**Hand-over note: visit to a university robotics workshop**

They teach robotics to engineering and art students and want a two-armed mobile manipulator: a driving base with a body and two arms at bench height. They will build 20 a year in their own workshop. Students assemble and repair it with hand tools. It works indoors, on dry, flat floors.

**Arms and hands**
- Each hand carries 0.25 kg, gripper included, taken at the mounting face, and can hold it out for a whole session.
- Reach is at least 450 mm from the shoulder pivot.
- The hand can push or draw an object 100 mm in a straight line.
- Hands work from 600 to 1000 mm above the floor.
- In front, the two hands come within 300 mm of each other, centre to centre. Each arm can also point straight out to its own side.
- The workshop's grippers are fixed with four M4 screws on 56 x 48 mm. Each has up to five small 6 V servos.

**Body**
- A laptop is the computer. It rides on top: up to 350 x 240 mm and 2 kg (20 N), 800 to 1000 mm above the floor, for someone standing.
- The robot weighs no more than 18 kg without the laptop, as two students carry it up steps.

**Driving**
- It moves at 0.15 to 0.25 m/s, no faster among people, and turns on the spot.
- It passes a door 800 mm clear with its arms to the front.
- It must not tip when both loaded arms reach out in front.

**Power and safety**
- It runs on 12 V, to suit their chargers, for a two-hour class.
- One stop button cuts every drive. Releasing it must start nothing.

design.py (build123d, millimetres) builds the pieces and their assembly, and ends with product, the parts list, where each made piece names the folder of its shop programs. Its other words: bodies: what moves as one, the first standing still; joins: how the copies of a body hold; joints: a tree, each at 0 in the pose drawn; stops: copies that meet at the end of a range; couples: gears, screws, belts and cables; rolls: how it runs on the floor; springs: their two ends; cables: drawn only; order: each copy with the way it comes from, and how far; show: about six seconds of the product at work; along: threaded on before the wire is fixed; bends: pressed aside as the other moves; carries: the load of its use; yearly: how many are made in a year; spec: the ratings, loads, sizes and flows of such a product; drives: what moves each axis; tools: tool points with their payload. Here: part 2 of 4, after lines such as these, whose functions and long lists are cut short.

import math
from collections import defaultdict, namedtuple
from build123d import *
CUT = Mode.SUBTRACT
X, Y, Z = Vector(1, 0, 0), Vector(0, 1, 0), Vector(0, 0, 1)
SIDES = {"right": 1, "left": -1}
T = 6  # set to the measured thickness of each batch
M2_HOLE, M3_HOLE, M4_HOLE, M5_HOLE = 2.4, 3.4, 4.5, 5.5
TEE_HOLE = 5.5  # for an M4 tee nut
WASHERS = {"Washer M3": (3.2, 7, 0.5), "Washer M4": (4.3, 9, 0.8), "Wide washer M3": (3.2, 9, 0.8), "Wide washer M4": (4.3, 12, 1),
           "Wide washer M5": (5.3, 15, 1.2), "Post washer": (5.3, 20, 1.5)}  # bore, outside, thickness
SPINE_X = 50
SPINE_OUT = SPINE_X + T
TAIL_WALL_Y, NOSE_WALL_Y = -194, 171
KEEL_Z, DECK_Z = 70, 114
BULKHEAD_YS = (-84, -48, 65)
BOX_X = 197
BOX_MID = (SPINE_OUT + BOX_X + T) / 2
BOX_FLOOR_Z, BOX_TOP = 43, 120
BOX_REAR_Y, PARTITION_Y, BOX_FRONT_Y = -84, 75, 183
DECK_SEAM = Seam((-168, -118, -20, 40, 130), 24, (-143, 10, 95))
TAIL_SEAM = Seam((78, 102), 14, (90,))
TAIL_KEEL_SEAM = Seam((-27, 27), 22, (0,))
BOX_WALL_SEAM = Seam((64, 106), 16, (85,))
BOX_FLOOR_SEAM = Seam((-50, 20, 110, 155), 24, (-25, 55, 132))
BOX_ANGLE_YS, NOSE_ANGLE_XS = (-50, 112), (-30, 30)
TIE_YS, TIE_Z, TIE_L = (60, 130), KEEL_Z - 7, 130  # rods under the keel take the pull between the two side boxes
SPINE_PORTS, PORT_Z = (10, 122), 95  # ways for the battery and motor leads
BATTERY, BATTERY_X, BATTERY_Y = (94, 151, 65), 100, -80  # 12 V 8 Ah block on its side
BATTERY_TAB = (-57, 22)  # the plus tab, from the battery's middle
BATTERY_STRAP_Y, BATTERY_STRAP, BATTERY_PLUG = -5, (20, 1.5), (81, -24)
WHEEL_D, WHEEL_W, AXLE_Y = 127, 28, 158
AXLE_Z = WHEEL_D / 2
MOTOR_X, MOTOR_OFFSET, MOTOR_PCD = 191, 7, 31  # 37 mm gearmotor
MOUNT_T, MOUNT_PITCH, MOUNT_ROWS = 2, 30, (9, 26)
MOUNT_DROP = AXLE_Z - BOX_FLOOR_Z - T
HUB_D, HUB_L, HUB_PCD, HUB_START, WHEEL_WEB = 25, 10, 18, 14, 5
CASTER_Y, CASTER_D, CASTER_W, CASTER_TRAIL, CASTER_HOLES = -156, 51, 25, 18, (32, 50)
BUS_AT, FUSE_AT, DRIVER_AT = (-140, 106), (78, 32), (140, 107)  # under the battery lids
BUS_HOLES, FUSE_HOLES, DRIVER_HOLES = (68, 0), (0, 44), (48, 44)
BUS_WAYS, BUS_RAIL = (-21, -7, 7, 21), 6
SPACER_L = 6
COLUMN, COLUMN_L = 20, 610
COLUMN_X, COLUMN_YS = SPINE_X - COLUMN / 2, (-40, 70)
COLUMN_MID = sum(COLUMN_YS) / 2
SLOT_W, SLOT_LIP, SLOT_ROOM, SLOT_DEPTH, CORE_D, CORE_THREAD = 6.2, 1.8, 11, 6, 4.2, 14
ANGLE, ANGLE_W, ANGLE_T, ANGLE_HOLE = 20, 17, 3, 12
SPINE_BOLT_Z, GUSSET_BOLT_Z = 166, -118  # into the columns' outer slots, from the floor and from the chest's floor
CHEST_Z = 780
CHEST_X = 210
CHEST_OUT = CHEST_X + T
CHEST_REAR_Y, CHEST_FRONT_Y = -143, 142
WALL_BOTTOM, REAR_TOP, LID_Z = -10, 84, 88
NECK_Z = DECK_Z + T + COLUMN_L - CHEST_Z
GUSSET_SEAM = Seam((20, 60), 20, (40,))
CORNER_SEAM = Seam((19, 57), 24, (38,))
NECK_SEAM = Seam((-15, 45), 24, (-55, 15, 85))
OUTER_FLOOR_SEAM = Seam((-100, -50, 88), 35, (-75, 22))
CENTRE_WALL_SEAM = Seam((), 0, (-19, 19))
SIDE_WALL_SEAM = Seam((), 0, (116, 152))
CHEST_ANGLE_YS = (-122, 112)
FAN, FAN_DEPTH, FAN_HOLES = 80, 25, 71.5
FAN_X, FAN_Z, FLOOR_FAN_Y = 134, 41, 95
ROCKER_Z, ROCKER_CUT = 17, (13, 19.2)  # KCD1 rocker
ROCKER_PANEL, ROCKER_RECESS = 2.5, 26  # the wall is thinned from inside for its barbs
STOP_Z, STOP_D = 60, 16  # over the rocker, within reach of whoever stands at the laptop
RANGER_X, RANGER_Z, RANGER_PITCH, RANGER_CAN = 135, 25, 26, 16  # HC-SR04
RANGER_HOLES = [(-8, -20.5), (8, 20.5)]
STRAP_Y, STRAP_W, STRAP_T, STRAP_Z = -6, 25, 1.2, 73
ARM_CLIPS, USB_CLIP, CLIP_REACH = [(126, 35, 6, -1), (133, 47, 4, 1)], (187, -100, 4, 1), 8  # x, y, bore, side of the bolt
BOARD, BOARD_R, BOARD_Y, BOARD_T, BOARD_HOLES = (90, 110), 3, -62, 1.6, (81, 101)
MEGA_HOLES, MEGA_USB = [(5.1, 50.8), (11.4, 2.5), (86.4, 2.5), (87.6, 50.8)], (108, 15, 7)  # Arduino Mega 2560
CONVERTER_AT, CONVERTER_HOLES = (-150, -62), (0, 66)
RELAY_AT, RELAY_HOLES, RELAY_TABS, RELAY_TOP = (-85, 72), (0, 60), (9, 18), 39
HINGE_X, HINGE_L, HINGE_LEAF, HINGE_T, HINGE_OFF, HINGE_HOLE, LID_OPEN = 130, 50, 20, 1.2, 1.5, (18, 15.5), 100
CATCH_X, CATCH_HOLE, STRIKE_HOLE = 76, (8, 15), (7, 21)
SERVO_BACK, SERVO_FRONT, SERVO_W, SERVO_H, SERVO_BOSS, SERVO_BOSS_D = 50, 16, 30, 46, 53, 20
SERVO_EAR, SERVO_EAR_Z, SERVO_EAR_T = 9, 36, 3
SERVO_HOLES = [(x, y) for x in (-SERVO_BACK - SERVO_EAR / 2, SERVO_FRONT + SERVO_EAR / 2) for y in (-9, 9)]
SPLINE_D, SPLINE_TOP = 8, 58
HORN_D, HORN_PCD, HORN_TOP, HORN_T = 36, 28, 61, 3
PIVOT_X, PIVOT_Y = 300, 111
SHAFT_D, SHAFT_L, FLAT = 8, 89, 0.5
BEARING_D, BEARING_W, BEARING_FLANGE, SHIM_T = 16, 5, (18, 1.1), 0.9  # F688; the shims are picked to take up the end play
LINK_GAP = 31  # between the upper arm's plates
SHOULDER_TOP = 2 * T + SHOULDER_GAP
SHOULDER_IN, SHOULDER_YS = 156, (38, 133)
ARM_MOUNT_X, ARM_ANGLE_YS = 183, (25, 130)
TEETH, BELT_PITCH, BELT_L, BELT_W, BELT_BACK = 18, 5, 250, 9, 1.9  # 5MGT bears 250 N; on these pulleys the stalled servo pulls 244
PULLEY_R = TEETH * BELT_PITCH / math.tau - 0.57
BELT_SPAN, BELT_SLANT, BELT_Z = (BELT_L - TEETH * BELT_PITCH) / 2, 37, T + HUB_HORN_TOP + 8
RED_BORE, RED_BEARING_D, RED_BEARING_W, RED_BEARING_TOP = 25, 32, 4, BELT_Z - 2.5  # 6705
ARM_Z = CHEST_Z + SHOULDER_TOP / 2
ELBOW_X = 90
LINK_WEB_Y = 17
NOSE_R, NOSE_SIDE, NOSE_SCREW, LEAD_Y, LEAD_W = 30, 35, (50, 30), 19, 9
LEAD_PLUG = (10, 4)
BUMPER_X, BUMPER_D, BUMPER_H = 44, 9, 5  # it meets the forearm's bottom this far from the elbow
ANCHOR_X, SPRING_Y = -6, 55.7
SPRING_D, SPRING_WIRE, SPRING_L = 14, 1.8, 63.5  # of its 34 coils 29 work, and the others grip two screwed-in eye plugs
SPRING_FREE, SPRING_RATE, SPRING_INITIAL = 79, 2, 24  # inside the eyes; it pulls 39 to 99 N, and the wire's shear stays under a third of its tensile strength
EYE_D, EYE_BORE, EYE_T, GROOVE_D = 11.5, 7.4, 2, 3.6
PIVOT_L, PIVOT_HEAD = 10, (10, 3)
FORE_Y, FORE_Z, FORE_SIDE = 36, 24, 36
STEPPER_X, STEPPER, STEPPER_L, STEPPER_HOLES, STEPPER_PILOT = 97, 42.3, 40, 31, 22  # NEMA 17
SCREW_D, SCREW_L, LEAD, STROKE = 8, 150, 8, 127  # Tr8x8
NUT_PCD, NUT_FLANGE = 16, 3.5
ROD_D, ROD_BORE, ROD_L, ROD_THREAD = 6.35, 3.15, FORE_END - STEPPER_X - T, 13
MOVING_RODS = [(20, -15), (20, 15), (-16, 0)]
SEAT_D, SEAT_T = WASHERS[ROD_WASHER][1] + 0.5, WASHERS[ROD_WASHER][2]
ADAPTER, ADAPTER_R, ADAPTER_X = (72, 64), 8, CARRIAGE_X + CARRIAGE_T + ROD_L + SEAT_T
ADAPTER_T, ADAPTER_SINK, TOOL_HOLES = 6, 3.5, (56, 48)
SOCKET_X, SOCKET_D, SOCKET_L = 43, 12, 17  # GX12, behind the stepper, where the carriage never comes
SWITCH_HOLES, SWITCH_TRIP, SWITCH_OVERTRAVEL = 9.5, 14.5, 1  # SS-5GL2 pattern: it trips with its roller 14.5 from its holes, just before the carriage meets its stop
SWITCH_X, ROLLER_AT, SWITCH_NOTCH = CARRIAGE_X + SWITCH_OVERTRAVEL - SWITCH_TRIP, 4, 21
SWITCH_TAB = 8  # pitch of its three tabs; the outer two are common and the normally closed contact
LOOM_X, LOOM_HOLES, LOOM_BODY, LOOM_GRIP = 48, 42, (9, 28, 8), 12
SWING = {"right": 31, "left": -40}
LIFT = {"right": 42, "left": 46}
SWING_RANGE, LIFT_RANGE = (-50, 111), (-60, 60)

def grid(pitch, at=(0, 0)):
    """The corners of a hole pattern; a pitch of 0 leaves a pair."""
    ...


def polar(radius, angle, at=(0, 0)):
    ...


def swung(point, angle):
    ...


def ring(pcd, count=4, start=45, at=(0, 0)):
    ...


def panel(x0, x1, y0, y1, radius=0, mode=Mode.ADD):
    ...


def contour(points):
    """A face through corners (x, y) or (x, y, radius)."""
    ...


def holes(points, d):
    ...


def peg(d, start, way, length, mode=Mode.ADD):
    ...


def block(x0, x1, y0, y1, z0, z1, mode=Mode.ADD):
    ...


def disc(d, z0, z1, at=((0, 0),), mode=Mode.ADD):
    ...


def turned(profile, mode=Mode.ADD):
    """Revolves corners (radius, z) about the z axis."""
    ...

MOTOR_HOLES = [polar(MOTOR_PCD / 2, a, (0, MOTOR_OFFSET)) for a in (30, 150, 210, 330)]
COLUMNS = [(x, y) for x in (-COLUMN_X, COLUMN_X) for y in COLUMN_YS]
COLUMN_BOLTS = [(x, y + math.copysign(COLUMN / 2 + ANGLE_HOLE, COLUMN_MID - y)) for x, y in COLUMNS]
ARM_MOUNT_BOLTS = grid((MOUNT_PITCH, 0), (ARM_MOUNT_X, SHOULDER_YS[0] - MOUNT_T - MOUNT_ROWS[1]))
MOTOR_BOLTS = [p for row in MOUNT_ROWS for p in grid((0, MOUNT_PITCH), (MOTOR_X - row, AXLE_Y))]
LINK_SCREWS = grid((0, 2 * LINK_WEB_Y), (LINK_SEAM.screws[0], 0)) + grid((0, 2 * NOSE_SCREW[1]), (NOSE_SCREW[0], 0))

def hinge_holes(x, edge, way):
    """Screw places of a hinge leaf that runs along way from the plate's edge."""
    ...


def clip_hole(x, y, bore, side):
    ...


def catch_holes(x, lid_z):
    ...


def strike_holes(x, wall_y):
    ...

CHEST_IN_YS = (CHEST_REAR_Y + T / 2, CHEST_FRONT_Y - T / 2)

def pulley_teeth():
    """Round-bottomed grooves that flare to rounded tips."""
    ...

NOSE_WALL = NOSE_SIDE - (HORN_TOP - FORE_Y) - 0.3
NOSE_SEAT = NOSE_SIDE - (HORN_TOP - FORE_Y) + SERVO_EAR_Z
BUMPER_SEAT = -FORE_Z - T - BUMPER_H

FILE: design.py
def make_rod():
    """1/4 x 1/8 in tube, tapped at both ends."""
    with BuildPart() as rod:
        disc(ROD_D, 0, ROD_L)
        disc(ROD_BORE, 0, ROD_L, mode=CUT)
        disc(4, 0, ROD_THREAD, mode=CUT)
        disc(4, ROD_L - ROD_THREAD, ROD_L, mode=CUT)
    return rod.part


def make_adapter_plate():
    """Takes a gripper on its four outer holes; none is fitted. Each rod's bolt lies under the face and clamps the plate
    between two wide washers, with 6.4 MPa at its 0.5 N m."""
    with BuildPart() as plate:
        with BuildSketch():
            RectangleRounded(*ADAPTER, ADAPTER_R)
            holes(MOVING_RODS + grid(TOOL_HOLES), M4_HOLE)
        extrude(amount=ADAPTER_T)
        disc(SEAT_D, ADAPTER_T - ADAPTER_SINK, ADAPTER_T, MOVING_RODS, CUT)
    return plate.part


def make_interface_board():
    """Terminals, fuses, stepper drivers and headers between the controller and everything else"""
    with BuildPart() as board:
        with BuildSketch():
            RectangleRounded(*BOARD, BOARD_R)
            holes(grid(BOARD_HOLES), 3.2)
        extrude(amount=BOARD_T)
    return board.part


# ======================================================================== Bought: fasteners
HEADS = {"TAPPING": {2: (3.8, 1.65), 2.2: (4.2, 1.8), 2.9: (5.5, 2.4)},
         "ISO7380": {3: (5.7, 1.65), 4: (7.6, 2.2), 5: (9.5, 2.75)},
         "ISO4762": {2: (3.8, 2), 3: (5.5, 3)},
         "ISO10642": {3: (6.72, 1.86), 4: (8.96, 2.48)},
         "WOOD": {2: (4, 1), 2.5: (5, 1.25)}}


def hex_socket(across, top, depth):
    extrude(Plane.XY.offset(top) * contour(ring(across / math.cos(math.pi / 6), 6, 0)), amount=-depth, mode=CUT)


def make_screw(kind, d, length):
    r = d / 2
    with BuildPart() as screw:
        if kind == "ISO4026":
            disc(d, -length, 0)
            hex_socket(r, 0, r)
        else:
            head, high = HEADS[kind][d][0] / 2, HEADS[kind][d][1]
            tip = [(0, -length), (0.1 * d, -length), (r, 0.8 * d - length)] if kind in ("TAPPING", "WOOD") else [(0, -length), (r, -length)]
            if kind in ("ISO10642", "WOOD"):
                top, crown = 0, [(r, -high), (head, 0)]
            elif kind == "ISO4762":
                top, crown = high, [(r, 0), (head, 0), (head, high)]
            else:
                top, crown = high, [(r, 0), (head, 0), (head, 0.4 * high), (0.6 * head, high)]
            turned(tip + crown + [(0, top)])
            if kind in ("TAPPING", "WOOD"):
                block(-r, r, -0.12 * d, 0.12 * d, top - 0.4 * high, top, CUT)
                block(-0.12 * d, 0.12 * d, -r, r, top - 0.4 * high, top, CUT)
            else:
                hex_socket(0.6 * d, top, 0.6 * high)
    return screw.part


def make_nut(d, across, high, collar=0):
    """A lock nut has its nylon ring in a collar."""
    with BuildPart() as nut:
        with BuildSketch():
            RegularPolygon(across / 2, 6, major_radius=False)
            Circle(d / 2, mode=CUT)
        extrude(amount=high)
        if collar:
            turned([(d / 2, high), (0.47 * across, high), (0.4 * across, high + collar), (d / 2, high + collar)])
    return nut.part


def make_sleeve(bore, d, length):
    """A washer, shim, spacer or insert, standing on z = 0."""
    with BuildPart() as sleeve:
        disc(d, 0, length)
        disc(bore, 0, length, mode=CUT)
    return sleeve.part


def make_insert(d, length):
    with BuildPart() as insert:
        disc(d + 1, -length, 0)
        disc(d, -length, 0, mode=CUT)
    return insert.part


def make_tee_nut():
    """z = 0 lies on the wood; its prongs are left off"""
    with BuildPart() as nut:
        turned([(2, -5), (TEE_HOLE / 2, -5), (TEE_HOLE / 2, 0), (6.5, 0), (6.5, 0.8), (2, 0.8)])
    return nut.part


def make_tie_rod():
    with BuildPart() as rod:
        disc(4, -TIE_L, 0)
    return rod.part


def make_bumper():
    with BuildPart() as bumper:
        turned([(0, -BUMPER_H), (3.8, -BUMPER_H), (BUMPER_D / 2, 0), (0, 0)])
    return bumper.part


def make_sliding_nut():
    """For a 20 series slot; z = 0 lies under the lips."""
    with BuildPart() as nut:
        extrude(Plane.XZ * contour([(-2.6, -3.6), (2.6, -3.6), (5, -1.3), (5, 0), (2.9, 0), (2.9, 1), (-2.9, 1), (-2.9, 0), (-5, 0), (-5, -1.3)]), amount=5, both=True)
        disc(4, -4, 1, mode=CUT)
    return nut.part


def make_angle():
    """Cast corner bracket; its legs run along x and z."""
    half = ANGLE_W / 2
    with BuildPart() as angle:
        extrude(Plane.XZ * contour([(0, 0), (ANGLE, 0), (ANGLE, ANGLE_T), (ANGLE_T, ANGLE), (0, ANGLE)]), amount=half, both=True)
        block(ANGLE_T, ANGLE, 2 - half, half - 2, ANGLE_T, ANGLE, CUT)
        peg(M4_HOLE, (ANGLE_HOLE, 0, 0), Z, ANGLE_T, CUT)
        peg(M4_HOLE, (0, 0, ANGLE_HOLE), X, ANGLE_T, CUT)
    return angle.part


def make_clip(bore):
    """P-clip on z = 0; the lead runs along y, and the bolt stands at +x."""
    with BuildPart() as clip:
        peg(bore + 2, (0, -4.5, bore / 2 + 1), Y, 9)
        block(0, CLIP_REACH + 4, -4.5, 4.5, 0, 2)
        peg(bore, (0, -4.5, bore / 2 + 1), Y, 9, CUT)
        disc(M3_HOLE, 0, 2, ((CLIP_REACH, 0),), CUT)
    return clip.part


def make_motor_mount():
    """Right-angle mount, drawn about the motor's shaft."""
    with BuildPart() as mount:
        with BuildSketch():
            panel(-20, 20, -MOUNT_DROP, MOTOR_OFFSET)
            with Locations((0, MOTOR_OFFSET)):
                Circle(20)
            holes([(0, 0)], 13)
            holes(MOTOR_HOLES, 3.2)
        extrude(amount=MOUNT_T)
        block(-20, 20, -MOUNT_DROP, MOUNT_T - MOUNT_DROP, -38, 0)
        for row in MOUNT_ROWS:
            for side in (-1, 1):
                peg(M4_HOLE, (side * MOUNT_PITCH / 2, -MOUNT_DROP, -row), Y, MOUNT_T, CUT)
    return mount.part


def hinge_leaf(angle, face, knuckles):
    """A leaf that points from the pin (the z axis) along angle, and lies on the side face of that line."""
    with BuildPart() as leaf:
        with Locations(Rot(0, 0, angle)):
            block(3, HINGE_LEAF, face * HINGE_OFF, face * (HINGE_OFF - HINGE_T), -HINGE_L / 2, HINGE_L / 2)
            for z0, z1 in knuckles:
                block(0, 3, face * HINGE_OFF, face * (HINGE_OFF - HINGE_T), z0, z1)
                disc(4, z0, z1)
            for side in (-1, 1):
                peg(M3_HOLE, (HINGE_HOLE[1], -2, side * HINGE_HOLE[0]), Y, 4, CUT)
    return leaf.part


def make_hinge_fixed():
    """Hangs down the wall, and carries the pin and the lug that holds the lid open."""
    with BuildPart() as fixed:
        add(hinge_leaf(-90, -1, [(-25, -15), (-5, 5), (15, 25)]))
        disc(2, -HINGE_L / 2, HINGE_L / 2)
        with Locations(Rot(0, 0, 180 - LID_OPEN)):
            block(0, 7, HINGE_OFF - HINGE_T, HINGE_OFF - HINGE_T - 1.5, -5, 5)
    return fixed.part


def make_hinge_moving():
    with BuildPart() as moving:
        add(hinge_leaf(180, 1, [(-14.9, -5.1), (5.1, 14.9)]))
        disc(2.08, -HINGE_L / 2, HINGE_L / 2, mode=CUT)
    return moving.part


def make_catch():
    """Magnetic catch, set to the strike on its slots; y = 0 is the wall and z = 0 the lid."""
    with BuildPart() as catch:
        block(-14, 14, 0, 12, -10, -1)
        block(-14, 14, 0, 2, -20, -10)
        with BuildSketch(Plane.XZ):
            with Locations(*catch_holes(0, 0)):
                SlotOverall(5, 2.4, rotation=90)
        extrude(amount=-2, mode=CUT)
    return catch.part


def make_strike():
    with BuildPart() as strike:
        block(-12, 12, 2, 26, -1, 0)
        disc(2.6, -1, 0, grid((2 * STRIKE_HOLE[0], 0), (0, STRIKE_HOLE[1])), CUT)
    return strike.part


# ======================================================================== Bought: base
def make_gearmotor():
    axis = ((0, MOTOR_OFFSET),)
    with BuildPart() as motor:
        disc(37, -27, 0, axis)
        disc(36, -84, -27, axis)
        disc(13, -87, -84, axis)
        disc(12, 0, 6)
        disc(8.06, -10, 6, mode=CUT)
        disc(3, -6, 0, MOTOR_HOLES, CUT)
        for side in (-1, 1):
            block(side * 12 - 1.5, side * 12 + 1.5, MOTOR_OFFSET + 4, MOTOR_OFFSET + 8, -89, -84)
    return motor.part


def make_motor_shaft():
    with BuildPart() as shaft:
        disc(SHAFT_D - 0.02, -10, HUB_START + HUB_L + 2)
        block(-4, 4, 3, 4, HUB_START - 0.5, 30, CUT)
    return shaft.part


def make_hub():
    """Set-screw hub of the wheels and the shoulders; the screw comes along y."""
    with BuildPart() as hub:
        disc(HUB_D, 0, HUB_L)
        chamfer(hub.edges().filter_by(GeomType.CIRCLE), 0.5)
        disc(SHAFT_D + 0.04, 0, HUB_L, mode=CUT)
        disc(3, 0, HUB_L, ring(HUB_PCD), CUT)
        peg(4, (0, 0, HUB_L / 2), Y, HUB_D, CUT)
    return hub.part


def make_wheel():
    """Moulded wheel with a rubber tyre; z = 0 lies on the hub."""
    r, inner, outer = WHEEL_D / 2, -8, WHEEL_W - 8
    with BuildPart() as wheel:
        turned([(4.1, 0), (44, 0), (47, inner), (r, inner, 7), (r, outer, 7), (47, outer), (44, WHEEL_WEB), (4.1, WHEEL_WEB)])
        disc(18, 0, WHEEL_WEB, ring(60, 6, 0), CUT)
        disc(M3_HOLE, 0, WHEEL_WEB, ring(HUB_PCD), CUT)
    return wheel.part


CASTER_TOP = KEEL_Z - T


def make_caster_plate():
    with BuildPart() as plate:
        with BuildSketch(Plane.XY.offset(CASTER_TOP)):
            RectangleRounded(CASTER_HOLES[0] + 12, CASTER_HOLES[1] + 12, 5)
            holes(grid(CASTER_HOLES), M4_HOLE)
        extrude(amount=-2)
        disc(34, CASTER_TOP - 6, CASTER_TOP - 2)
        disc(8, CASTER_TOP - 10, CASTER_TOP - 6)
        disc(13, CASTER_TOP - 11.5, CASTER_TOP - 10)
    return plate.part


def make_caster_fork():
    top, axle, gap = CASTER_TOP - 6, CASTER_D / 2, CASTER_W / 2 + 0.5
    cheek = contour([(-12, top - 1), (-CASTER_TRAIL - 8, axle + 3, 4), (-CASTER_TRAIL - 5, axle - 8, 4), (-CASTER_TRAIL + 7, axle - 8, 4), (12, top - 10), (12, top - 1)])
    with BuildPart() as fork:
        disc(36, top - 3.9, top)
        disc(8.08, top - 4, top, mode=CUT)
        for x in (gap, -gap - 2):
            extrude(Plane.YZ.offset(x) * cheek, amount=2)
        peg(6, (-gap - 2, -CASTER_TRAIL, axle), X, 2 * gap + 4)
        for side in (-1, 1):
            peg(10, (side * (gap + 2), -CASTER_TRAIL, axle), side * X, 3)
    return fork.part


def make_caster_wheel():
    half = CASTER_W / 2
    with BuildPart() as wheel:
        turned([(3.04, -half), (CASTER_D / 2, -half, 5), (CASTER_D / 2, half, 5), (3.04, half)])
    return wheel.part


def make_battery():
    """On its side, about its middle; the two tabs look along -x, and plus, the upper one, has a collar."""
    (w, long, high), (y, z) = BATTERY, BATTERY_TAB
    with BuildPart() as battery:
        Box(w, long, high)
        fillet(battery.edges().filter_by(Axis.X), 3)
        for side in (-1, 1):
            block(-w / 2 - 6, -w / 2, y - 5, y + 5, side * z - 3, side * z + 3)
        block(-w / 2 - 1, -w / 2, y - 8, y + 8, z - 6, z + 6)
    return battery.part


def make_battery_strap():
    """Round the battery and under the floor."""
    w, t = BATTERY_STRAP
    with BuildPart() as strap:
        block(-BATTERY[0] / 2 - t, BATTERY[0] / 2 + t, -w / 2, w / 2, -T - t, BATTERY[2] + t)
        fillet(strap.edges().filter_by(Axis.Y), t)
        block(-BATTERY[0] / 2, BATTERY[0] / 2, -w, w, -T, BATTERY[2], CUT)
    return strap.part


def make_stop_button():
    """16 mm latching mushroom; z = 0 lies on the wall."""
    with BuildPart() as button:
        turned([(0, -30), (7, -30), (7, -14), (STOP_D / 2, -14), (STOP_D / 2, 0), (11, 0), (11, 8), (9, 8), (9, 11), (15, 12), (15, 20.5, 4), (0, 22)])
    return button.part


def make_bus_bar():
    """Two rails of four screws in a barrier strip: plus toward the rear."""
    with BuildPart() as bus:
        block(-39, 39, -11, 11, 0, 4)
        block(-28, 28, -11, 11, 4, 9)
        block(-28, 28, -1, 1, 9, 14)
        disc(6, 9, 11, [(x, y) for x in BUS_WAYS for y in (-BUS_RAIL, BUS_RAIL)])
        disc(M3_HOLE, 0, 4, grid(BUS_HOLES), CUT)
    return bus.part


def make_fuse_holder():
    with BuildPart() as holder:
        block(-8, 8, -27, 27, 0, 4)
        block(-8, 8, -16, 16, 4, 11)
        block(-2.5, 2.5, -9.5, 9.5, 11, 19)
        disc(M3_HOLE, 0, 4, grid(FUSE_HOLES), CUT)
    return holder.part


def make_motor_driver():
    with BuildPart() as driver:
        block(-28, 28, -26, 26, 0, BOARD_T)
        block(-8, 20, -12, 12, BOARD_T, 4)
        for k in range(5):
            block(-8, 20, 5.5 * k - 12, 5.5 * k - 10, 4, 16)
        for side in (-1, 1):
            block(2, 18, side * 17, side * 25, BOARD_T, 12)
        block(-27, -19, 5, 17, BOARD_T, 12)
        block(-26, -21, -15, -1, BOARD_T, 10)
        disc(3.2, 0, BOARD_T, grid(DRIVER_HOLES), CUT)
    return driver.part


# ======================================================================== Bought: chest
def make_fan(size, depth, pitch, hole):
    """z = 0 is the face that lies on the wall."""
    hub, tip = 0.2 * size, size / 2 - 3
    with BuildPart() as fan:
        with BuildSketch():
            RectangleRounded(size, size, 4)
            Circle(size / 2 - 1.5, mode=CUT)
            holes(grid((pitch, pitch)), hole)
        extrude(amount=depth)
        disc(2 * hub, 1, depth)
        with PolarLocations(0, 4, 45):
            block(0, size / 2 - 1, -1, 1, depth - 1.5, depth)
        for k in range(7):
            with Locations(Rot(0, 0, k * 360 / 7) * Pos((hub + tip) / 2 - 2, 0, depth / 2 - 0.3) * Rot(35, 0, 0)):
                Box(tip - hub + 2, 0.24 * size, 0.8)
    return fan.part


def make_rocker():
    """Changeover rocker with two spring barbs; z = 0 lies on the wall."""
    with BuildPart() as rocker:
        block(-7.5, 7.5, -10.5, 10.5, 0, 2)
        block(-6.4, 6.4, -9.5, 9.5, -12, 0)
        extrude(Plane.YZ * contour([(-8, 2), (8, 2), (8, 5), (0, 3), (-8, 2.5)]), amount=5, both=True)
        for side in (-1, 1):
            extrude(Plane.YZ * contour([(side * 9.5, -ROCKER_PANEL), (side * 10.2, -ROCKER_PANEL), (side * 9.5, -ROCKER_PANEL - 5)]), amount=3, both=True)
        for y in (-7, 0, 7):
            block(-2.4, 2.4, y - 0.4, y + 0.4, -19, -12)
    return rocker.part


def make_rangefinder():
    """z = 0 is the board's front."""
    with BuildPart() as ranger:
        block(-10.5, 10.5, -23, 23, -BOARD_T, 0)
        disc(RANGER_CAN, 0, 12, grid((0, RANGER_PITCH)))
        disc(RANGER_CAN - 3, 11, 12, grid((0, RANGER_PITCH)), CUT)
        block(-3, 3, -5, 5, -10, -BOARD_T)
        disc(2.4, -BOARD_T, 0, RANGER_HOLES, CUT)
    return ranger.part


def make_controller():
    """Mega 2560; the USB socket looks along +x."""
    with BuildPart() as mega:
        block(0, 101.6, 0, 53.3, 0, BOARD_T)
        block(92, MEGA_USB[0], MEGA_USB[1] - 6, MEGA_USB[1] + 6, BOARD_T, 12.5)
        with Locations(MEGA_USB):
            block(-9, 0, -4.05, 4.05, -3.65, 3.65, CUT)
        block(91, 103.5, 41, 50, BOARD_T, 12.5)
        block(14.6, 82.8, 1.3, 3.8, BOARD_T, 10)
        block(9, 75, 49.5, 52, BOARD_T, 10)
        block(3.5, 8.4, 1.3, 47, BOARD_T, 10)
        block(36, 50, 20, 34, BOARD_T, 3)
        disc(3.2, 0, BOARD_T, MEGA_HOLES, CUT)
    return mega.part


def make_converter():
    with BuildPart() as converter:
        block(-29, 29, -27, 27, 0, 17)
        block(-8, 8, -38, 38, 0, 4)
        for k in range(7):
            block(9 * k - 28, 9 * k - 26, -27, 27, 17, 22)
        disc(M3_HOLE, 0, 4, grid(CONVERTER_HOLES), CUT)
    return converter.part


def make_relay():
    """Each of its two poles has a row of three tabs: common, contact and one end of the coil."""
    x, y = RELAY_TABS
    with BuildPart() as relay:
        block(-17.5, 17.5, -26, 26, 0, RELAY_TOP - 8)
        block(-8, 8, -35, 35, 0, 4)
        with GridLocations(2 * x, y, 2, 3):
            block(-3.2, 3.2, -0.4, 0.4, RELAY_TOP - 8, RELAY_TOP)
        disc(M3_HOLE, 0, 4, grid(RELAY_HOLES), CUT)
    return relay.part


def make_start_button():
    """z = 0 lies on the panel."""
    with BuildPart() as button:
        turned([(0, -17), (5, -17), (5, -11), (SOCKET_D / 2, -11), (SOCKET_D / 2, 0), (7, 0), (7, 1.5), (4.5, 1.5), (4.5, 4, 1), (0, 4)])
    return button.part


def make_socket():
    """GX12 panel socket; z = 0 lies on the panel."""
    with BuildPart() as socket:
        turned([(0, -SOCKET_L), (4, -SOCKET_L), (4, -11), (SOCKET_D / 2, -11), (SOCKET_D / 2, 0), (7.5, 0), (7.5, 1.5), (4.5, 1.5), (4.5, -4), (0, -4)])
    return socket.part


def laptop_strap(loop, buckle, tail=0):
    """Hangs through the chest's side and floor when no laptop lies on the lid; drawn in x and z from the side's outer face."""
    top = STRAP_Z + STRAP_T
    outer = contour([(-T - 3.5, top, 3), (4, top, 3), *loop, (-T - 3.5, -18, 25)])
    with BuildPart() as strap:
        with BuildSketch():
            add(outer)
            add(Face(outer.outer_wire().offset_2d(-STRAP_T)), mode=CUT)
            if tail:
                panel(buckle[0] - STRAP_T, buckle[0], buckle[1] - tail, buckle[1])
        extrude(amount=STRAP_W / 2, both=True)
        block(buckle[0] - 5, buckle[0] + 5, buckle[1] - 20, buckle[1] + 20, -STRAP_W / 2 - 3, STRAP_W / 2 + 3)
    return strap.part


def make_right_strap():
    return laptop_strap([(24, 5, 80), (33, -160, 20), (-16, -152, 35), (-46, -88, 50)], (31, -122))


def make_left_strap():
    return laptop_strap([(62, -90, 80), (60, -168, 14), (22, -152, 25)], (60, -132), 120)


# ======================================================================== Bought: arms
def spline(d):
    return contour([polar(d / 2 - 0.5 * (k % 2), 12 * k) for k in range(30)])


def make_servo():
    half = SERVO_W / 2
    with BuildPart() as servo:
        with BuildSketch():
            panel(-SERVO_BACK, SERVO_FRONT, -half, half, 2)
        extrude(amount=SERVO_H)
        with BuildSketch(Plane.XY.offset(SERVO_EAR_Z)):
            panel(-SERVO_BACK - SERVO_EAR, SERVO_FRONT + SERVO_EAR, -half, half, 2)
            holes(SERVO_HOLES, M4_HOLE)
        extrude(amount=SERVO_EAR_T)
        disc(SERVO_BOSS_D, SERVO_H, SERVO_BOSS)
        disc(SPLINE_D + 0.06, SERVO_H - 4, SERVO_BOSS, mode=CUT)
    return servo.part


def make_servo_output():
    with BuildPart() as output:
        disc(SPLINE_D, SERVO_H - 4, SERVO_BOSS + 0.5)
        extrude(Plane.XY.offset(SERVO_BOSS + 0.5) * spline(SPLINE_D), amount=SPLINE_TOP - SERVO_BOSS - 0.5)
        disc(3, SPLINE_TOP - 9, SPLINE_TOP, mode=CUT)
    return output.part


def make_horn(d, top, flange, tapped):
    with BuildPart() as horn:
        disc(12.5, SERVO_BOSS + 0.7, top)
        disc(d, top - flange, top)
        extrude(Plane.XY.offset(SPLINE_TOP) * spline(SPLINE_D + 0.04), amount=-5, mode=CUT)
        disc(3.2, SPLINE_TOP, top, mode=CUT)
        disc(6.2, SPLINE_TOP + 1.2, top, mode=CUT)
        disc(3, top - flange, top, tapped, CUT)
    return horn.part


def make_shoulder_shaft():
    with BuildPart() as shaft:
        disc(SHAFT_D - 0.02, 0, SHAFT_L)
        chamfer(shaft.edges().filter_by(GeomType.CIRCLE), 0.4)
        block(-3, 3, SHAFT_D / 2 - FLAT, SHAFT_D, 0, SHAFT_L, CUT)
    return shaft.part


def make_bearing_outer():
    """z = 0 is the flange's face."""
    with BuildPart() as outer:
        disc(BEARING_D, 0, BEARING_W)
        disc(BEARING_FLANGE[0], 0, BEARING_FLANGE[1])
        disc(11.6, 0, BEARING_W, mode=CUT)
        disc(13.8, 1.45, BEARING_W - 1.45, mode=CUT)
    return outer.part


def make_bearing_inner():
    """With its balls as a plain ring."""
    with BuildPart() as inner:
        disc(11.5, 0, BEARING_W)
        disc(13.75, 1.5, BEARING_W - 1.5)
        disc(SHAFT_D, 0, BEARING_W, mode=CUT)
    return inner.part


def make_thin_outer():
    with BuildPart() as outer:
        disc(RED_BEARING_D, 0, RED_BEARING_W)
        disc(28.6, 0, RED_BEARING_W, mode=CUT)
        disc(30.3, 0.95, RED_BEARING_W - 0.95, mode=CUT)
    return outer.part


def make_thin_inner():
    """With its balls as a plain ring."""
    with BuildPart() as inner:
        disc(28.5, 0, RED_BEARING_W)
        disc(30.25, 1, RED_BEARING_W - 1)
        disc(RED_BORE, 0, RED_BEARING_W, mode=CUT)
    return inner.part


PULLEY_HUB, PULLEY_HUB_D = 14, 20


def make_shaft_pulley():
    """It has no flanges, so the slack belt slides over it. z = 0 is the belt's lower edge; the set screw comes along y."""
    with BuildPart() as pulley:
        disc(PULLEY_HUB_D, -PULLEY_HUB, -1.5)
        extrude(Plane.XY.offset(-1.5) * pulley_teeth(), amount=BELT_W + 3)
        disc(SHAFT_D + 0.02, -PULLEY_HUB, BELT_W + 1.5, mode=CUT)
        peg(4, (0, 0, -PULLEY_HUB / 2), Y, PULLEY_HUB_D, CUT)
    return pulley.part


def make_belt():
    """Its teeth are drawn on the straights only"""
    with BuildPart() as belt:
        with BuildSketch():
            SlotCenterToCenter(BELT_SPAN, 2 * (PULLEY_R + BELT_BACK))
            SlotCenterToCenter(BELT_SPAN, 2 * PULLEY_R, mode=CUT)
            with GridLocations(BELT_PITCH, 2 * PULLEY_R - 1, 13, 2):
                Circle(1.4)
        extrude(amount=BELT_W)
    return belt.part


def make_pivot_screw():
    """Low-head shoulder screw; z = 0 is the shoulder."""
    head, top = PIVOT_HEAD[0] / 2, PIVOT_L + PIVOT_HEAD[1]
    with BuildPart() as screw:
        turned([(0, -8), (2.5, -8), (2.5, 0), (3, 0), (3, PIVOT_L), (head, PIVOT_L), (head, top), (0, top)])
        hex_socket(3, top, 2)
    return screw.part


def make_anchor(d, stud, reach):
    """Spring post with a groove at reach from its shoulder."""
    neck, half = GROOVE_D / 2, EYE_T / 2 + 0.15
    with BuildPart() as anchor:
        turned([(0, -stud), (d / 2, -stud), (d / 2, 0), (5, 0), (5, reach - half), (neck, reach - half), (neck, reach + half), (3.5, reach + half), (3.5, reach + 2.5), (0, reach + 2.5)])
        block(-4, 4, -0.4, 0.4, reach + 1.6, reach + 2.5, CUT)
    return anchor.part


def make_spring(length):
    """Extension spring as stretched between two posts, at z = 0 and length. It has no bent loops, which would tire:
    a steel plug with a flat eye is screwed into each end. Its coils are drawn as a tube"""
    start, eye, grip = (SPRING_FREE - SPRING_L - GROOVE_D) / 2, (EYE_BORE - GROOVE_D) / 2, 2.5 * SPRING_WIRE
    with BuildPart() as spring:
        with BuildSketch(Plane.XZ):
            for centre, root in ((eye, start), (length - eye, length - start)):
                with Locations((0, centre)):
                    Circle(EYE_D / 2)
                panel(-EYE_D / 2, EYE_D / 2, centre, root)
                holes([(0, centre)], EYE_BORE)
        extrude(amount=EYE_T / 2, both=True)
        disc(SPRING_D, start, length - start)
        disc(SPRING_D - 2 * SPRING_WIRE, start + grip, length - start - grip, mode=CUT)
        block(-1, 1, -SPRING_D, SPRING_D, start + grip, start + grip + 0.5, CUT)
    return spring.part


def make_stepper():
    with BuildPart() as stepper:
        block(-STEPPER / 2, STEPPER / 2, -STEPPER / 2, STEPPER / 2, -STEPPER_L, 0)
        chamfer(stepper.edges().filter_by(Axis.Z), 4)
        disc(STEPPER_PILOT, 0, 2)
        disc(SCREW_D + 0.06, -20, 2, mode=CUT)
        disc(3, -5.5, 0, grid((STEPPER_HOLES, STEPPER_HOLES)), CUT)
    return stepper.part


def make_lead_screw():
    """Its Tr8x8 thread is drawn plain"""
    with BuildPart() as screw:
        disc(SCREW_D, -20, SCREW_L)
        chamfer(screw.edges().sort_by(Axis.Z)[-1], 1)
    return screw.part


def make_lead_nut():
    """z = 0 is the face of the flange that meets the carriage."""
    with BuildPart() as nut:
        disc(22, -NUT_FLANGE, 0)
        disc(10.2, 0, 11.5)
        disc(SCREW_D + 0.06, -NUT_FLANGE, 11.5, mode=CUT)
        disc(3, -NUT_FLANGE, 0, ring(NUT_PCD), CUT)
    return nut.part


SWITCH_T = 6.4


def make_home_switch():
    """Microswitch; its holes lie on the y axis."""
    with BuildPart() as switch:
        block(-3, 7.5, -10, 10, 0, SWITCH_T)
        for y in (-SWITCH_TAB, 0, SWITCH_TAB):
            block(-6.5, -3, y - 0.3, y + 0.3, 1.7, 4.7)
        disc(2.5, 0, SWITCH_T, grid((0, SWITCH_HOLES)), CUT)
    return switch.part


def make_switch_lever():
    """Drawn where it trips: the carriage presses it further at the inner end of the stroke. Its roller is drawn as a curl"""
    reach = SWITCH_TRIP
    with BuildPart() as lever:
        extrude(Plane.XY.offset(1.2) * contour([(7.5, -9), (7.8, -9), (7.8, -7), (reach - 2.2, ROLLER_AT), (reach - 2.5, ROLLER_AT + 0.1), (7.5, -6.9)]), amount=4)
        disc(4.8, 1.2, 5.2, ((reach - 2.4, ROLLER_AT),))
        disc(4.2, 1.2, 5.2, ((reach - 2.4, ROLLER_AT),), CUT)
    return lever.part


PLUG_L, PLUG_PITCH = 24, 7.2
TRUNK_PLUG_W, TRUNK_PLUG_L = 16, 40


def make_power_plug():
    """A mated, polarised pair, along z about its middle."""
    with BuildPart() as plug:
        extrude(contour([(-8, -4), (5.5, -4), (8, -1.5), (8, 1.5), (5.5, 4), (-8, 4)]), amount=PLUG_L / 2, both=True)
    return plug.part


def make_trunk_plug():
    """A mated pair of four poles, along z about its middle: the cut corner keys it, and the lower half has the shrouded sockets."""
    half, key = TRUNK_PLUG_W / 2, 2.5
    with BuildPart() as plug:
        extrude(contour([(-half, -half), (half, -half), (half, half), (key - half, half), (-half, half - key)]), amount=TRUNK_PLUG_L / 2, both=True)
        block(half, half + 3, -3, 3, -4, 12)  # the latch
    return plug.part

def make_lead_plug():
    """A mated, keyed pair for three thin cores, along z about its middle."""
    x, y = LEAD_PLUG[0] / 2, LEAD_PLUG[1] / 2
    with BuildPart() as plug:
        extrude(contour([(-x, -y), (x, -y), (x, y - 1), (x - 1, y), (1 - x, y), (-x, y - 1)]), amount=PLUG_L / 2, both=True)
    return plug.part


def make_usb_plug():
    """Type A; the lead enters at z = 0."""
    with BuildPart() as plug:
        block(-8, 8, -4, 4, -24, 0)
        block(-6, 6, -2.25, 2.25, -36, -24)
    return plug.part


def make_angled_plug():
    """Type B, from the socket's mouth along x; the lead leaves toward -y."""
    with BuildPart() as plug:
        block(0, 15, -14, 7, -6, 6)
        block(-9, 0, -4, 4, -3.6, 3.6)
    return plug.part


def make_loom_socket():
    """Takes the forearm's leads at its back; z = 0 lies on the plywood, outside."""
    x, y, deep = LOOM_BODY[0] / 2, LOOM_BODY[1] / 2, LOOM_BODY[2]
    with BuildPart() as socket:
        block(-x, x, -LOOM_HOLES / 2 - 4, LOOM_HOLES / 2 + 4, 0, 2)
        block(-x, x, -y, y, -deep, 0)
        block(1 - x, x - 1, 1.5 - y, y - 1.5, -4, 2, CUT)
        disc(2.6, 0, 2, grid((0, LOOM_HOLES)), CUT)
    return socket.part


def make_loom_plug():
    """Drawn in its socket's place; its key and latch are left off"""
    x, y = LOOM_BODY[0] / 2, LOOM_BODY[1] / 2
    with BuildPart() as plug:
        block(1 - x, x - 1, 1.5 - y, y - 1.5, -4, 2)
        block(-x, x, 1 - y, y - 1, 2, LOOM_GRIP)
    return plug.part


# ======================================================================== Putting it together
PLACES, BODIES = defaultdict(list), defaultdict(list, frame=[])
JOINS, JOINTS, STOPS, COUPLES, DRIVES, TOOLS, SPRINGS, BENDS = [], [], [], [], [], [], [], []


def plain(vector):
    return [round(v, 4) + 0 for v in Vector(vector)]


def aim(point, z, x=None):
    """The place at point whose z axis looks along z."""
    return Plane(point, x_dir=x, z_dir=z).location


def level(z, side=1):
    """A plate that lies with its underside at z; on the left it is turned over."""
    return Pos(0, 0, z) if side > 0 else Pos(0, 0, z + T) * Rot(0, 180, 0)


def lengthwise(x):
    """A plate drawn in y and z, with its middle at x."""
    return aim((x - T / 2, 0, 0), X, Y)


def across(y, side=1):
    """A plate drawn in x and z, with its middle at y; on the left it is turned round."""
    return aim((0, y + side * T / 2, 0), -side * Y, side * X)


class Bench:
    """Notes each copy's place, its body, and the step that puts it there."""

    def __init__(self, name=None, frame=Location(), body="frame", steps=None):
        self.name, self.frame, self.body, self.steps = name, frame, body, [] if steps is None else steps

    def within(self, place=Location(), body=None):
        return Bench(self.name, self.frame * place, body or self.body, self.steps)

    def aside(self, name, body=None):
        return Bench(name, self.frame, body or self.body)

    def at(self, *point):
        return plain((self.frame * Pos(*point)).position)

    def way(self, vector):
        return plain((self.frame * Pos(vector)).position - self.frame.position)

    def copy(self, piece, place=Location(), body=None):
        PLACES[piece].append(self.frame * place)
        BODIES[body or self.body].append(name := f"{piece}-{len(PLACES[piece])}")
        return name

    def step(self, copies, way=None, travel=30, path=None, **more):
        how = {"path": [self.way(move) for move in path]} if path else {"from": self.way(way), "travel": travel} if way else {}
        self.steps.append({"put": copies, **how, **more})

    def fit(self, piece, place=Location(), way=None, travel=30, body=None, **more):
        self.step([name := self.copy(piece, place, body)], way, travel, **more)
        return name

    def mount(self, group, way=None, travel=30, **more):
        self.steps.append({"group": group.name, "steps": group.steps})
        self.step(["@" + group.name], way, travel, **more)

    def screws(self, piece, points, way, travel=None, **more):
        """Copies that stand at points, with their z along way, and come from there."""
        names = [self.copy(piece, aim(p, way)) for p in points]
        self.step(names, way, travel or (SCREWS[piece][2] + 2 if piece in SCREWS else 10), **more)
        return names

    def bolts(self, screw, points, way, grip, travel=None, **more):
        self.screws(screw, points, way, travel)
        return self.screws(NUTS[SCREWS[screw][1]], [Vector(p) - way * grip for p in points], -way, **more)

    def washered(self, piece, washer, points, way, travel=None):
        """Screws or nuts, on washers that lie at points."""
        self.screws(washer, points, way)
        return self.screws(piece, [Vector(p) + way * WASHERS[washer][2] for p in points], way, travel)

    def tee_nuts(self, plate, points, way):
        JOINS.extend([nut, plate, "press"] for nut in self.screws("Tee nut", points, way))

    def angle(self, corner, leg, rise, way=None):
        """An angle support in a corner; gives the places of the screws in its two legs."""
        self.fit("Angle support", aim(corner, rise, leg), way or leg, 25)
        return [Vector(corner) + a * ANGLE_HOLE + b * ANGLE_T for a, b in ((leg, rise), (rise, leg))]

    def brace(self, corner, leg, rise):
        for point, way in zip(self.angle(corner, leg, rise), (rise, leg)):
            self.bolts("Bolt M4x16", [point], way, ANGLE_T + T)

    def board(self, piece, place, points, z, way_out=None, **more):
        self.screws("Spacer", [(*p, z) for p in points], Z)
        name = self.fit(piece, place, Z, path=way_out)
        self.bolts("Bolt M3x20", [(*p, z + SPACER_L + BOARD_T) for p in points], Z, BOARD_T + SPACER_L + T, **more)
        return name

    def flanged(self, piece, at, pitch, z):
        """A unit whose 4 mm flange is bolted to a floor."""
        self.fit(piece, Pos(*at, z), Z, 100)
        self.bolts("Bolt M3x16", [(*p, z + 4) for p in grid(pitch, at)], Z, 4 + T)

    def clip(self, x, y, bore, side):
        self.fit(f"Cable clip {bore}", Pos(x, y) * Rot(0, 0, 90 - 90 * side), Z, 100)
        self.bolts("Bolt M3x14", [(*clip_hole(x, y, bore, side), 2)], Z, 2 + T)

    def joint(self, name, kind, on, at, axis, **more):
        JOINTS.append({"name": name, "type": kind, "on": on, "moves": name, "at": self.at(*at), "axis": self.way(axis), **more})


# Screws that end in tapped metal or in a plain nut are set with thread-locker. It would crack the adapter plate, whose bolts have a dry nylon patch instead
SCREWS = {"Edge screw": ("TAPPING", 2, 16), "Sunk edge screw": ("WOOD", 2, 16), "Sunk screw 2.5x12": ("WOOD", 2.5, 12), "Set screw M4x8": ("ISO4026", 4, 8),
          "Patch bolt M4x14": ("ISO7380", 4, 14)}
SCREWS |= {f"Screw {d}x{length}": ("TAPPING", d, length) for d, length in ((2.2, 6.5), (2.2, 11), (2.9, 8), (2.9, 13), (2.9, 16))}
SCREWS |= {f"Bolt M{d}x{length}": ("ISO7380", d, length) for d, lengths in ((3, (6, 10, 12, 14, 16, 20, 25)), (4, (8, 12, 14, 16, 20, 40)), (5, (16,))) for length in lengths}
SCREWS |= {f"Cap screw M{d}x{length}": ("ISO4762", d, length) for d, length in ((2, 16), (3, 10), (3, 14))}
SCREWS |= {f"Sunk bolt M{d}x{length}": ("ISO10642", d, length) for d, length in ((3, 12), (4, 20))}
NUTS = {2: "Nut M2", 3: "Lock nut M3", 4: "Lock nut M4"}
shop = Bench()


def fit_lid(bench, name, piece, place, z, hinge_xs, front, catch_xs, rear, catches):
    """A lid with its strikes and hinges, bolted to the outside of the front wall."""
    lid, y, top = bench.aside(name, name), front + T / 2, z + T
    plate = lid.fit(piece, place)
    for x in catch_xs:
        strike = lid.fit("Strike", Pos(x, rear + T / 2, z), -Z)
        lid.screws("Screw 2.2x6.5", [(*p, z - 1) for p in strike_holes(x, rear)], -Z)
    for x in hinge_xs:
        pin = aim((x, y + HINGE_OFF, top + HINGE_OFF), X, Y)
        lid.step(leaves := [lid.copy("Hinge fixed leaf", pin, "frame"), lid.copy("Hinge moving leaf", pin)], Z + Y)
        lid.bolts("Bolt M3x12", [(*p, top + HINGE_T) for p in hinge_holes(x, y, -1)], Z, HINGE_T + T)
    places = [p for x in hinge_xs for p in hinge_holes(x, top, -1)]
    bench.screws("Lock nut M3", [(a, y - T, b) for a, b in places], -Y)  # these are run on last, with the lid open
    bench.mount(lid, Z, 40)
    bench.screws("Bolt M3x12", [(a, y + HINGE_T, b) for a, b in places], Y)
    bench.joint(name, "hinge", "frame", (hinge_xs[0], y + HINGE_OFF, top + HINGE_OFF), -X, range=[0, LID_OPEN], holds_by=[catches[-1], strike])
    STOPS.extend([{"joint": name, "at": 0, "between": [strike, catches[-1]]}, {"joint": name, "at": LID_OPEN, "between": leaves[::-1]}])


def fit_catch(bench, x, wall_y, lid_z):
    catch = bench.fit("Catch", Pos(x, wall_y + T / 2, lid_z), Y)
    bench.screws("Screw 2.2x6.5", [(a, wall_y + T / 2 + 2, b) for a, b in catch_holes(x, lid_z)], Y)
    return catch


def fit_centre_box():
    top = KEEL_Z + T
    shop.fit("Keel", level(KEEL_Z))
    shop.fit("Caster block", Pos(0, CASTER_Y, CASTER_TOP), -Z)
    axle = (0, CASTER_Y - CASTER_TRAIL, CASTER_D / 2)
    shop.step([shop.copy("Caster plate", Pos(0, CASTER_Y)), shop.copy("Caster fork", Pos(0, CASTER_Y), "caster"), shop.copy("Caster wheel", aim(axle, X), "caster wheel")], -Z)
    for side in SIDES.values():
        shop.bolts("Bolt M4x20", [(x, y, top) for x, y in grid(CASTER_HOLES, (0, CASTER_Y)) if x * side > 0], Z, 2 * T + 2, path=[-Z * 7, side * X * 60])
    shop.joint("caster", "hinge", "frame", (0, CASTER_Y, CASTER_TOP - 6), Z)
    shop.joint("caster wheel", "hinge", "caster", axle, -X)
    shop.fit("Nose wall", across(NOSE_WALL_Y), Z)
    for x in NOSE_ANGLE_XS:
        foot, back = shop.angle((x, NOSE_WALL_Y - T / 2, top), -Y, Z)
        shop.bolts("Bolt M4x16", [foot], Z, ANGLE_T + T)
        shop.bolts("Bolt M4x16", [back], -Y, ANGLE_T + T)
    for y in BULKHEAD_YS:
        shop.fit("Bulkhead", across(y), Z)
    shop.fit("Tail wall", across(TAIL_WALL_Y), -Y)
    shop.screws("Edge screw", [(x, TAIL_WALL_Y - T / 2, KEEL_Z + T / 2) for x in TAIL_KEEL_SEAM.screws], -Y)

    deck, foot = shop.aside("deck"), DECK_Z + T
    deck.fit("Deck", level(DECK_Z))
    for k, (x, y) in enumerate(COLUMNS, 1):
        column, inward, out = deck.aside(f"column {k}"), Y * math.copysign(1, COLUMN_MID - y), X * math.copysign(1, x)
        column.fit("Column", Pos(x, y, foot))
        for z, rise in ((foot, Z), (foot + COLUMN_L, -Z)):
            corner = Vector(x, y, z) + inward * COLUMN / 2
            column.fit("Sliding nut", aim(corner + rise * ANGLE_HOLE - inward * SLOT_LIP, inward, X), -rise, 25)
            column.screws("Bolt M4x8", [column.angle(corner, inward, rise)[1]], inward)
        for z, end in ((SPINE_BOLT_Z, -Z), (CHEST_Z + GUSSET_BOLT_Z, Z)):
            column.fit("Sliding nut", aim(Vector(x, y, z) + out * (COLUMN / 2 - SLOT_LIP), out, Y), end, 80)
        deck.mount(column, Z)
    deck.washered("Bolt M5x16", "Wide washer M5", [(*p, DECK_Z) for p in COLUMNS], -Z)
    deck.bolts("Bolt M4x16", [(*p, DECK_Z) for p in COLUMN_BOLTS], -Z, T + ANGLE_T)
    shop.mount(deck, Z, 40)


def fit_bearing(bench, plate, at, way, body):
    bench.step(rings := [bench.copy("Bearing outer ring", aim(at, way)), bench.copy("Bearing inner ring", aim(at, way), body)], -way)
    JOINS.append([rings[0], plate, "glue"])


BOX_SCREWS = [(y, BOX_FLOOR_Z + T / 2) for y in BOX_FLOOR_SEAM.screws] + [(y, z) for y in (BOX_REAR_Y, PARTITION_Y, BOX_FRONT_Y) for z in BOX_WALL_SEAM.screws]


def axle_frame(side):
    return aim((side * MOTOR_X, AXLE_Y, AXLE_Z), side * X, side * Y)


def fit_side_box(name, side):
    """Builds a side box on its spine and closes that on deck, keel and columns; gives its floor and the lid's catch."""
    out, top, axle = side * X, BOX_FLOOR_Z + T, axle_frame(side)
    box = shop.aside(f"{name} box")
    floor = box.fit("Box floor", level(BOX_FLOOR_Z, side))
    box.fit("Box rear wall", across(BOX_REAR_Y, side), Z)
    catch = fit_catch(box, side * CATCH_X, BOX_REAR_Y, BOX_TOP)
    box.fit("Box partition", across(PARTITION_Y, side), Z)
    box.fit("Box front wall", across(BOX_FRONT_Y, side), Z)
    box.fit("Motor mount", axle, Z)
    box.bolts("Bolt M4x14", [(side * x, y, top + MOUNT_T) for x, y in MOTOR_BOLTS], Z, MOUNT_T + T)
    wheel = f"{name} wheel"
    box.step(motor := [box.copy("Gearmotor", axle), box.copy("Gearmotor shaft", axle, wheel)], -out, 40)
    box.within(axle).screws("Bolt M3x6", [(*p, MOUNT_T) for p in MOTOR_HOLES], Z)
    box.fit("Spine", lengthwise(side * (SPINE_X + T / 2)), -out)
    box.screws("Edge screw", [(side * SPINE_X, *p) for p in BOX_SCREWS], -out)
    for y in BOX_ANGLE_YS:
        box.brace((side * SPINE_OUT, y, top), out, Z)
    shop.mount(box, out)
    shop.screws("Edge screw", [(side * SPINE_OUT, y, z + T / 2) for y in DECK_SEAM.screws for z in (KEEL_Z, DECK_Z)] + [(side * SPINE_OUT, TAIL_WALL_Y, z) for z in TAIL_SEAM.screws], out)
    shop.washered("Bolt M4x12", "Wide washer M4", [(side * SPINE_OUT, y, SPINE_BOLT_Z) for y in COLUMN_YS], out)
    shop.joint(wheel, "hinge", "frame", (side * MOTOR_X, AXLE_Y, AXLE_Z), -X)
    DRIVES.append({"joint": wheel, "by": motor, "rated": 1.5, "peak": 5, "speed": 27 * 6})
    return floor, catch


def fit_tie_rods():
    shop.screws("Tie rod", [(TIE_L / 2, y, TIE_Z) for y in TIE_YS], X, TIE_L)
    for side in SIDES.values():
        shop.washered("Lock nut M4", "Wide washer M4", [(side * SPINE_OUT, y, TIE_Z) for y in TIE_YS], side * X)


def close_side_box(name, side, floor, catch):
    out, top, wheel = side * X, BOX_FLOOR_Z + T, f"{name} wheel"
    wall = shop.fit("Box outer wall", lengthwise(side * (BOX_X + T / 2)), out)
    shop.screws("Edge screw", [(side * (BOX_X + T), *p) for p in BOX_SCREWS], out)
    fit_bearing(shop, wall, (side * (BOX_X + T + BEARING_FLANGE[1]), AXLE_Y, AXLE_Z), -out, wheel)
    hub = shop.within(axle_frame(side) * Pos(0, 0, HUB_START), wheel)
    hub.fit("Shim", Pos(0, 0, -SHIM_T), Z)
    hub.fit("Hub", way=Z)
    hub.screws("Set screw M4x8", [(0, 3 + 8, HUB_L / 2)], Y, 12)
    hub.fit("Wheel", Pos(0, 0, HUB_L), Z)
    hub.screws("Bolt M3x14", [(*p, HUB_L + WHEEL_WEB) for p in ring(HUB_PCD)], Z)

    shop.flanged("Fuse holder", (side * FUSE_AT[0], FUSE_AT[1]), FUSE_HOLES, top)
    if side > 0:
        shop.board("Motor driver", Pos(*DRIVER_AT, top + SPACER_L), grid(DRIVER_HOLES, DRIVER_AT), top)
    else:
        shop.flanged("Bus bar", BUS_AT, BUS_HOLES, top)
    middle = side * (BATTERY_X + BATTERY[0] / 2)
    battery = shop.fit("Battery", Pos(middle, BATTERY_Y + BATTERY[1] / 2, top + BATTERY[2] / 2) * Rot(0, 90 - 90 * side, 0), Z, 80)
    strap = shop.fit("Battery strap", Pos(middle, BATTERY_STRAP_Y, top), in_place="threaded")
    JOINS.extend([[strap, battery, "tie"], [strap, floor, "tie"]])  # it closes by hook and loop
    shop.fit("Power plug", aim((side * BATTERY_PLUG[0], BATTERY_PLUG[1], PORT_Z), Y, Z), Z, 40)
    fit_lid(shop, f"{name} battery lid", "Battery lid", level(BOX_TOP, side), BOX_TOP, [side * BOX_MID], BOX_FRONT_Y, [side * CATCH_X], BOX_REAR_Y, [catch])


def fit_chest():
    """Builds the chest and sets it on the columns, where eight bolts hold it from outside; gives the lid's catches."""
    main = shop.within(Pos(0, 0, CHEST_Z))
    chest = main.aside("chest")
    chest.tee_nuts(chest.fit("Neck plate", level(NECK_Z)), [(*p, NECK_Z + T) for p in COLUMN_BOLTS], Z)
    chest.fit("Gusset", lengthwise(-SPINE_X - T / 2), -X)
    chest.fit("Centre floor", level(-T), X)
    chest.fit("Gusset", lengthwise(SPINE_X + T / 2), X)
    for name, side in SIDES.items():
        chest.screws("Edge screw", [(side * SPINE_OUT, y, NECK_Z + T / 2) for y in NECK_SEAM.screws], side * X)
        chest.fit(f"{name.title()} floor", level(-T, side), side * X)
        for y in CHEST_ANGLE_YS:
            chest.brace((side * SPINE_OUT, y, 0), side * X, Z)
        chest.fit("Motor mount", aim((side * ARM_MOUNT_X, SHOULDER_YS[0] - MOUNT_T, MOUNT_DROP), Y, -X), Z)  # here it carries no motor: it is the bracket for the shoulder frame
        chest.bolts("Bolt M4x14", [(side * x, y, MOUNT_T) for x, y in ARM_MOUNT_BOLTS], Z, MOUNT_T + T)

    rear, front, catches = chest.aside("rear wall"), chest.aside("front wall"), []
    wall = rear.fit("Chest rear wall", across(CHEST_REAR_Y))
    JOINS.append([rear.fit("Rocker switch", aim((0, CHEST_REAR_Y - T / 2, ROCKER_Z), -Y, X), -Y), wall, "snap"])
    rear.fit("Stop button", aim((0, CHEST_REAR_Y - T / 2, STOP_Z), -Y, X), -Y, 35)
    rear.screws("Stop button nut", [(0, CHEST_IN_YS[0], STOP_Z)], Y, 30)
    front.fit("Chest front wall", across(CHEST_FRONT_Y))
    for side in SIDES.values():
        fan = rear.within(aim((side * FAN_X, CHEST_IN_YS[0], FAN_Z), Y, X))
        fan.fit("Lit fan", way=Z)
        fan.bolts("Bolt M4x40", [(*p, -T) for p in grid((FAN_HOLES, FAN_HOLES))], -Z, T + FAN_DEPTH)
        catches.append(fit_catch(rear, side * CATCH_X, CHEST_REAR_Y, LID_Z))
        ranger = front.within(aim((side * RANGER_X, CHEST_IN_YS[1] - SPACER_L, RANGER_Z), Y, -X))
        ranger.screws("Small spacer", [(*p, SPACER_L) for p in RANGER_HOLES], -Z)
        ranger.fit("Rangefinder", way=-Z)
        ranger.bolts("Cap screw M2x16", [(*p, SPACER_L + T) for p in RANGER_HOLES], Z, T + SPACER_L + BOARD_T)
    fixings = [(x, -T / 2) for x in CENTRE_WALL_SEAM.screws] + [(side * x, -T / 2) for side in SIDES.values() for x in SIDE_WALL_SEAM.screws]
    fixings += [(side * (SPINE_X + T / 2), z) for side in SIDES.values() for z in GUSSET_SEAM.screws]
    for group, y, way in ((rear, CHEST_REAR_Y - T / 2, -Y), (front, CHEST_FRONT_Y + T / 2, Y)):
        chest.mount(group, way, 45)
        chest.screws("Edge screw", [(x, y, z) for x, z in fixings], way)
    for side in SIDES.values():
        chest.fit("Chest side", lengthwise(side * (CHEST_X + T / 2)), side * X)
        seams = [(y, z) for y in (CHEST_REAR_Y, CHEST_FRONT_Y) for z in CORNER_SEAM.screws] + [(y, -T / 2) for y in OUTER_FLOOR_SEAM.screws]
        chest.screws("Edge screw", [(side * CHEST_OUT, *p) for p in seams], side * X)
    main.mount(chest, Z, 100)
    main.screws("Bolt M4x12", [(*p, NECK_Z - ANGLE_T) for p in COLUMN_BOLTS], -Z, 100)
    for side in SIDES.values():
        main.washered("Bolt M4x12", "Wide washer M4", [(side * SPINE_OUT, y, GUSSET_BOLT_Z) for y in COLUMN_YS], side * X)
    return catches


def fit_servo(bench, place, body, way, turn=0):
    """A large servo whose output stands at turn; gives case and output."""
    bench.step(unit := [bench.copy("Servo", place), bench.copy("Servo output", place * Rot(0, 0, turn), body)], way, 70)
    return unit


def fit_horn(shaft, piece):
    shaft.fit(piece, way=Z, travel=12)
    shaft.screws("Bolt M3x6", [(0, 0, SPLINE_TOP + 1.2)], Z)


def arm_frame(name):
    """x runs along the upper arm and y toward its inner side; on the left z then points down."""
    side = SIDES[name]
    return Pos(side * PIVOT_X, PIVOT_Y, ARM_Z) * (Rot(0, 0, SWING[name]) if side > 0 else Rot(0, 0, 180 - SWING[name]) * Rot(180, 0, 0))


def forearm_frame(name):
    return arm_frame(name) * Pos(ELBOW_X, 0, 0) * Rot(0, -SIDES[name] * LIFT[name], 0)


def build_upper_arm(name, side):
    link, up, half = Bench(f"{name} upper arm", arm_frame(name), f"{name} shoulder"), side * Z, LINK_GAP / 2
    link.fit("Outer link web", across(-LINK_WEB_Y))
    seat = aim((ELBOW_X, HORN_TOP - FORE_Y, 0), -Y, X)
    servo = fit_servo(link, seat, f"{name} elbow", X, side * LIFT[name])
    link.screws("Washer M3", [(ELBOW_X + x, T / 2 - LINK_WEB_Y + SERVO_EAR_T, z) for x, z in SERVO_HOLES[:2]], Y)
    link.bolts("Bolt M3x16", [(ELBOW_X + x, -LINK_WEB_Y - T / 2, z) for x, z in SERVO_HOLES[:2]], -Y, T + SERVO_EAR_T + 0.5)
    nose = link.aside(f"{name} nose")
    shell = nose.fit("Elbow nose" if side > 0 else "Left elbow nose", aim((ELBOW_X, NOSE_SIDE, 0), -Y, X))
    (x, z), (ahead, rise) = swung((BUMPER_X, BUMPER_SEAT), LIFT_RANGE[0]), swung((0, 1), LIFT_RANGE[0])
    face = X * ahead + up * rise
    bumper = nose.fit("Bumper", aim((ELBOW_X + x, NOSE_SIDE - NOSE_WALL / 2, side * z), -face), face, 10)
    JOINS.append([bumper, shell, "glue"])
    JOINS.append([nose.fit("Pivot insert", aim((ELBOW_X, NOSE_SIDE, 0), Y), Y), shell, "press"])  # knurled, and melted in
    link.mount(nose, Y, 65)
    link.washered("Screw 2.9x13", "Washer M3", [(ELBOW_X + x, NOSE_SIDE - NOSE_SEAT - SERVO_EAR_T, z) for x, z in SERVO_HOLES[2:]], -Y)
    fit_horn(link.within(seat * Rot(0, 0, side * LIFT[name]), f"{name} elbow"), "Horn")
    link.fit("Link bottom", aim(-up * (half + T), up, X), -up)
    web = link.aside(f"{name} anchor")
    web.fit("Inner link web", across(LINK_WEB_Y))
    for piece, washer, way in (("Long spring post", "Post washer", 1), ("Lock nut M5", "Wide washer M5", -1)):
        web.screws(washer, [(ANCHOR_X, LINK_WEB_Y + way * T / 2, 0)], way * Y)
        web.fit(piece, aim((ANCHOR_X, LINK_WEB_Y + way * (T / 2 + WASHERS[washer][2]), 0), way * Y, X), way * Y, 20)
    link.mount(web, up, 40)
    top = link.aside(f"{name} link top")
    top.fit("Link top", aim(up * half, up, X))
    top.fit("Hub", aim(up * (half - HUB_L), up, side * Y), -up)
    top.screws("Sunk bolt M3x12", [Vector(p) + up * (half + T) for p in ring(HUB_PCD)], up)
    link.mount(top, up)
    for way in (up, -up):
        link.screws("Sunk edge screw", [Vector(p) + way * (half + T) for p in LINK_SCREWS[:2] + [NOSE_SCREW]], way)
    link.fit("Shoulder shaft", aim(-up * SHOULDER_TOP / 2, up, side * Y), up, 80)
    flat = link.within(aim(up * (half - HUB_L / 2), up, side * Y))
    flat.screws("Set screw M4x8", [(0, SHAFT_D / 2 - FLAT + 8, 0)], Y, 35)
    return link, servo, bumper
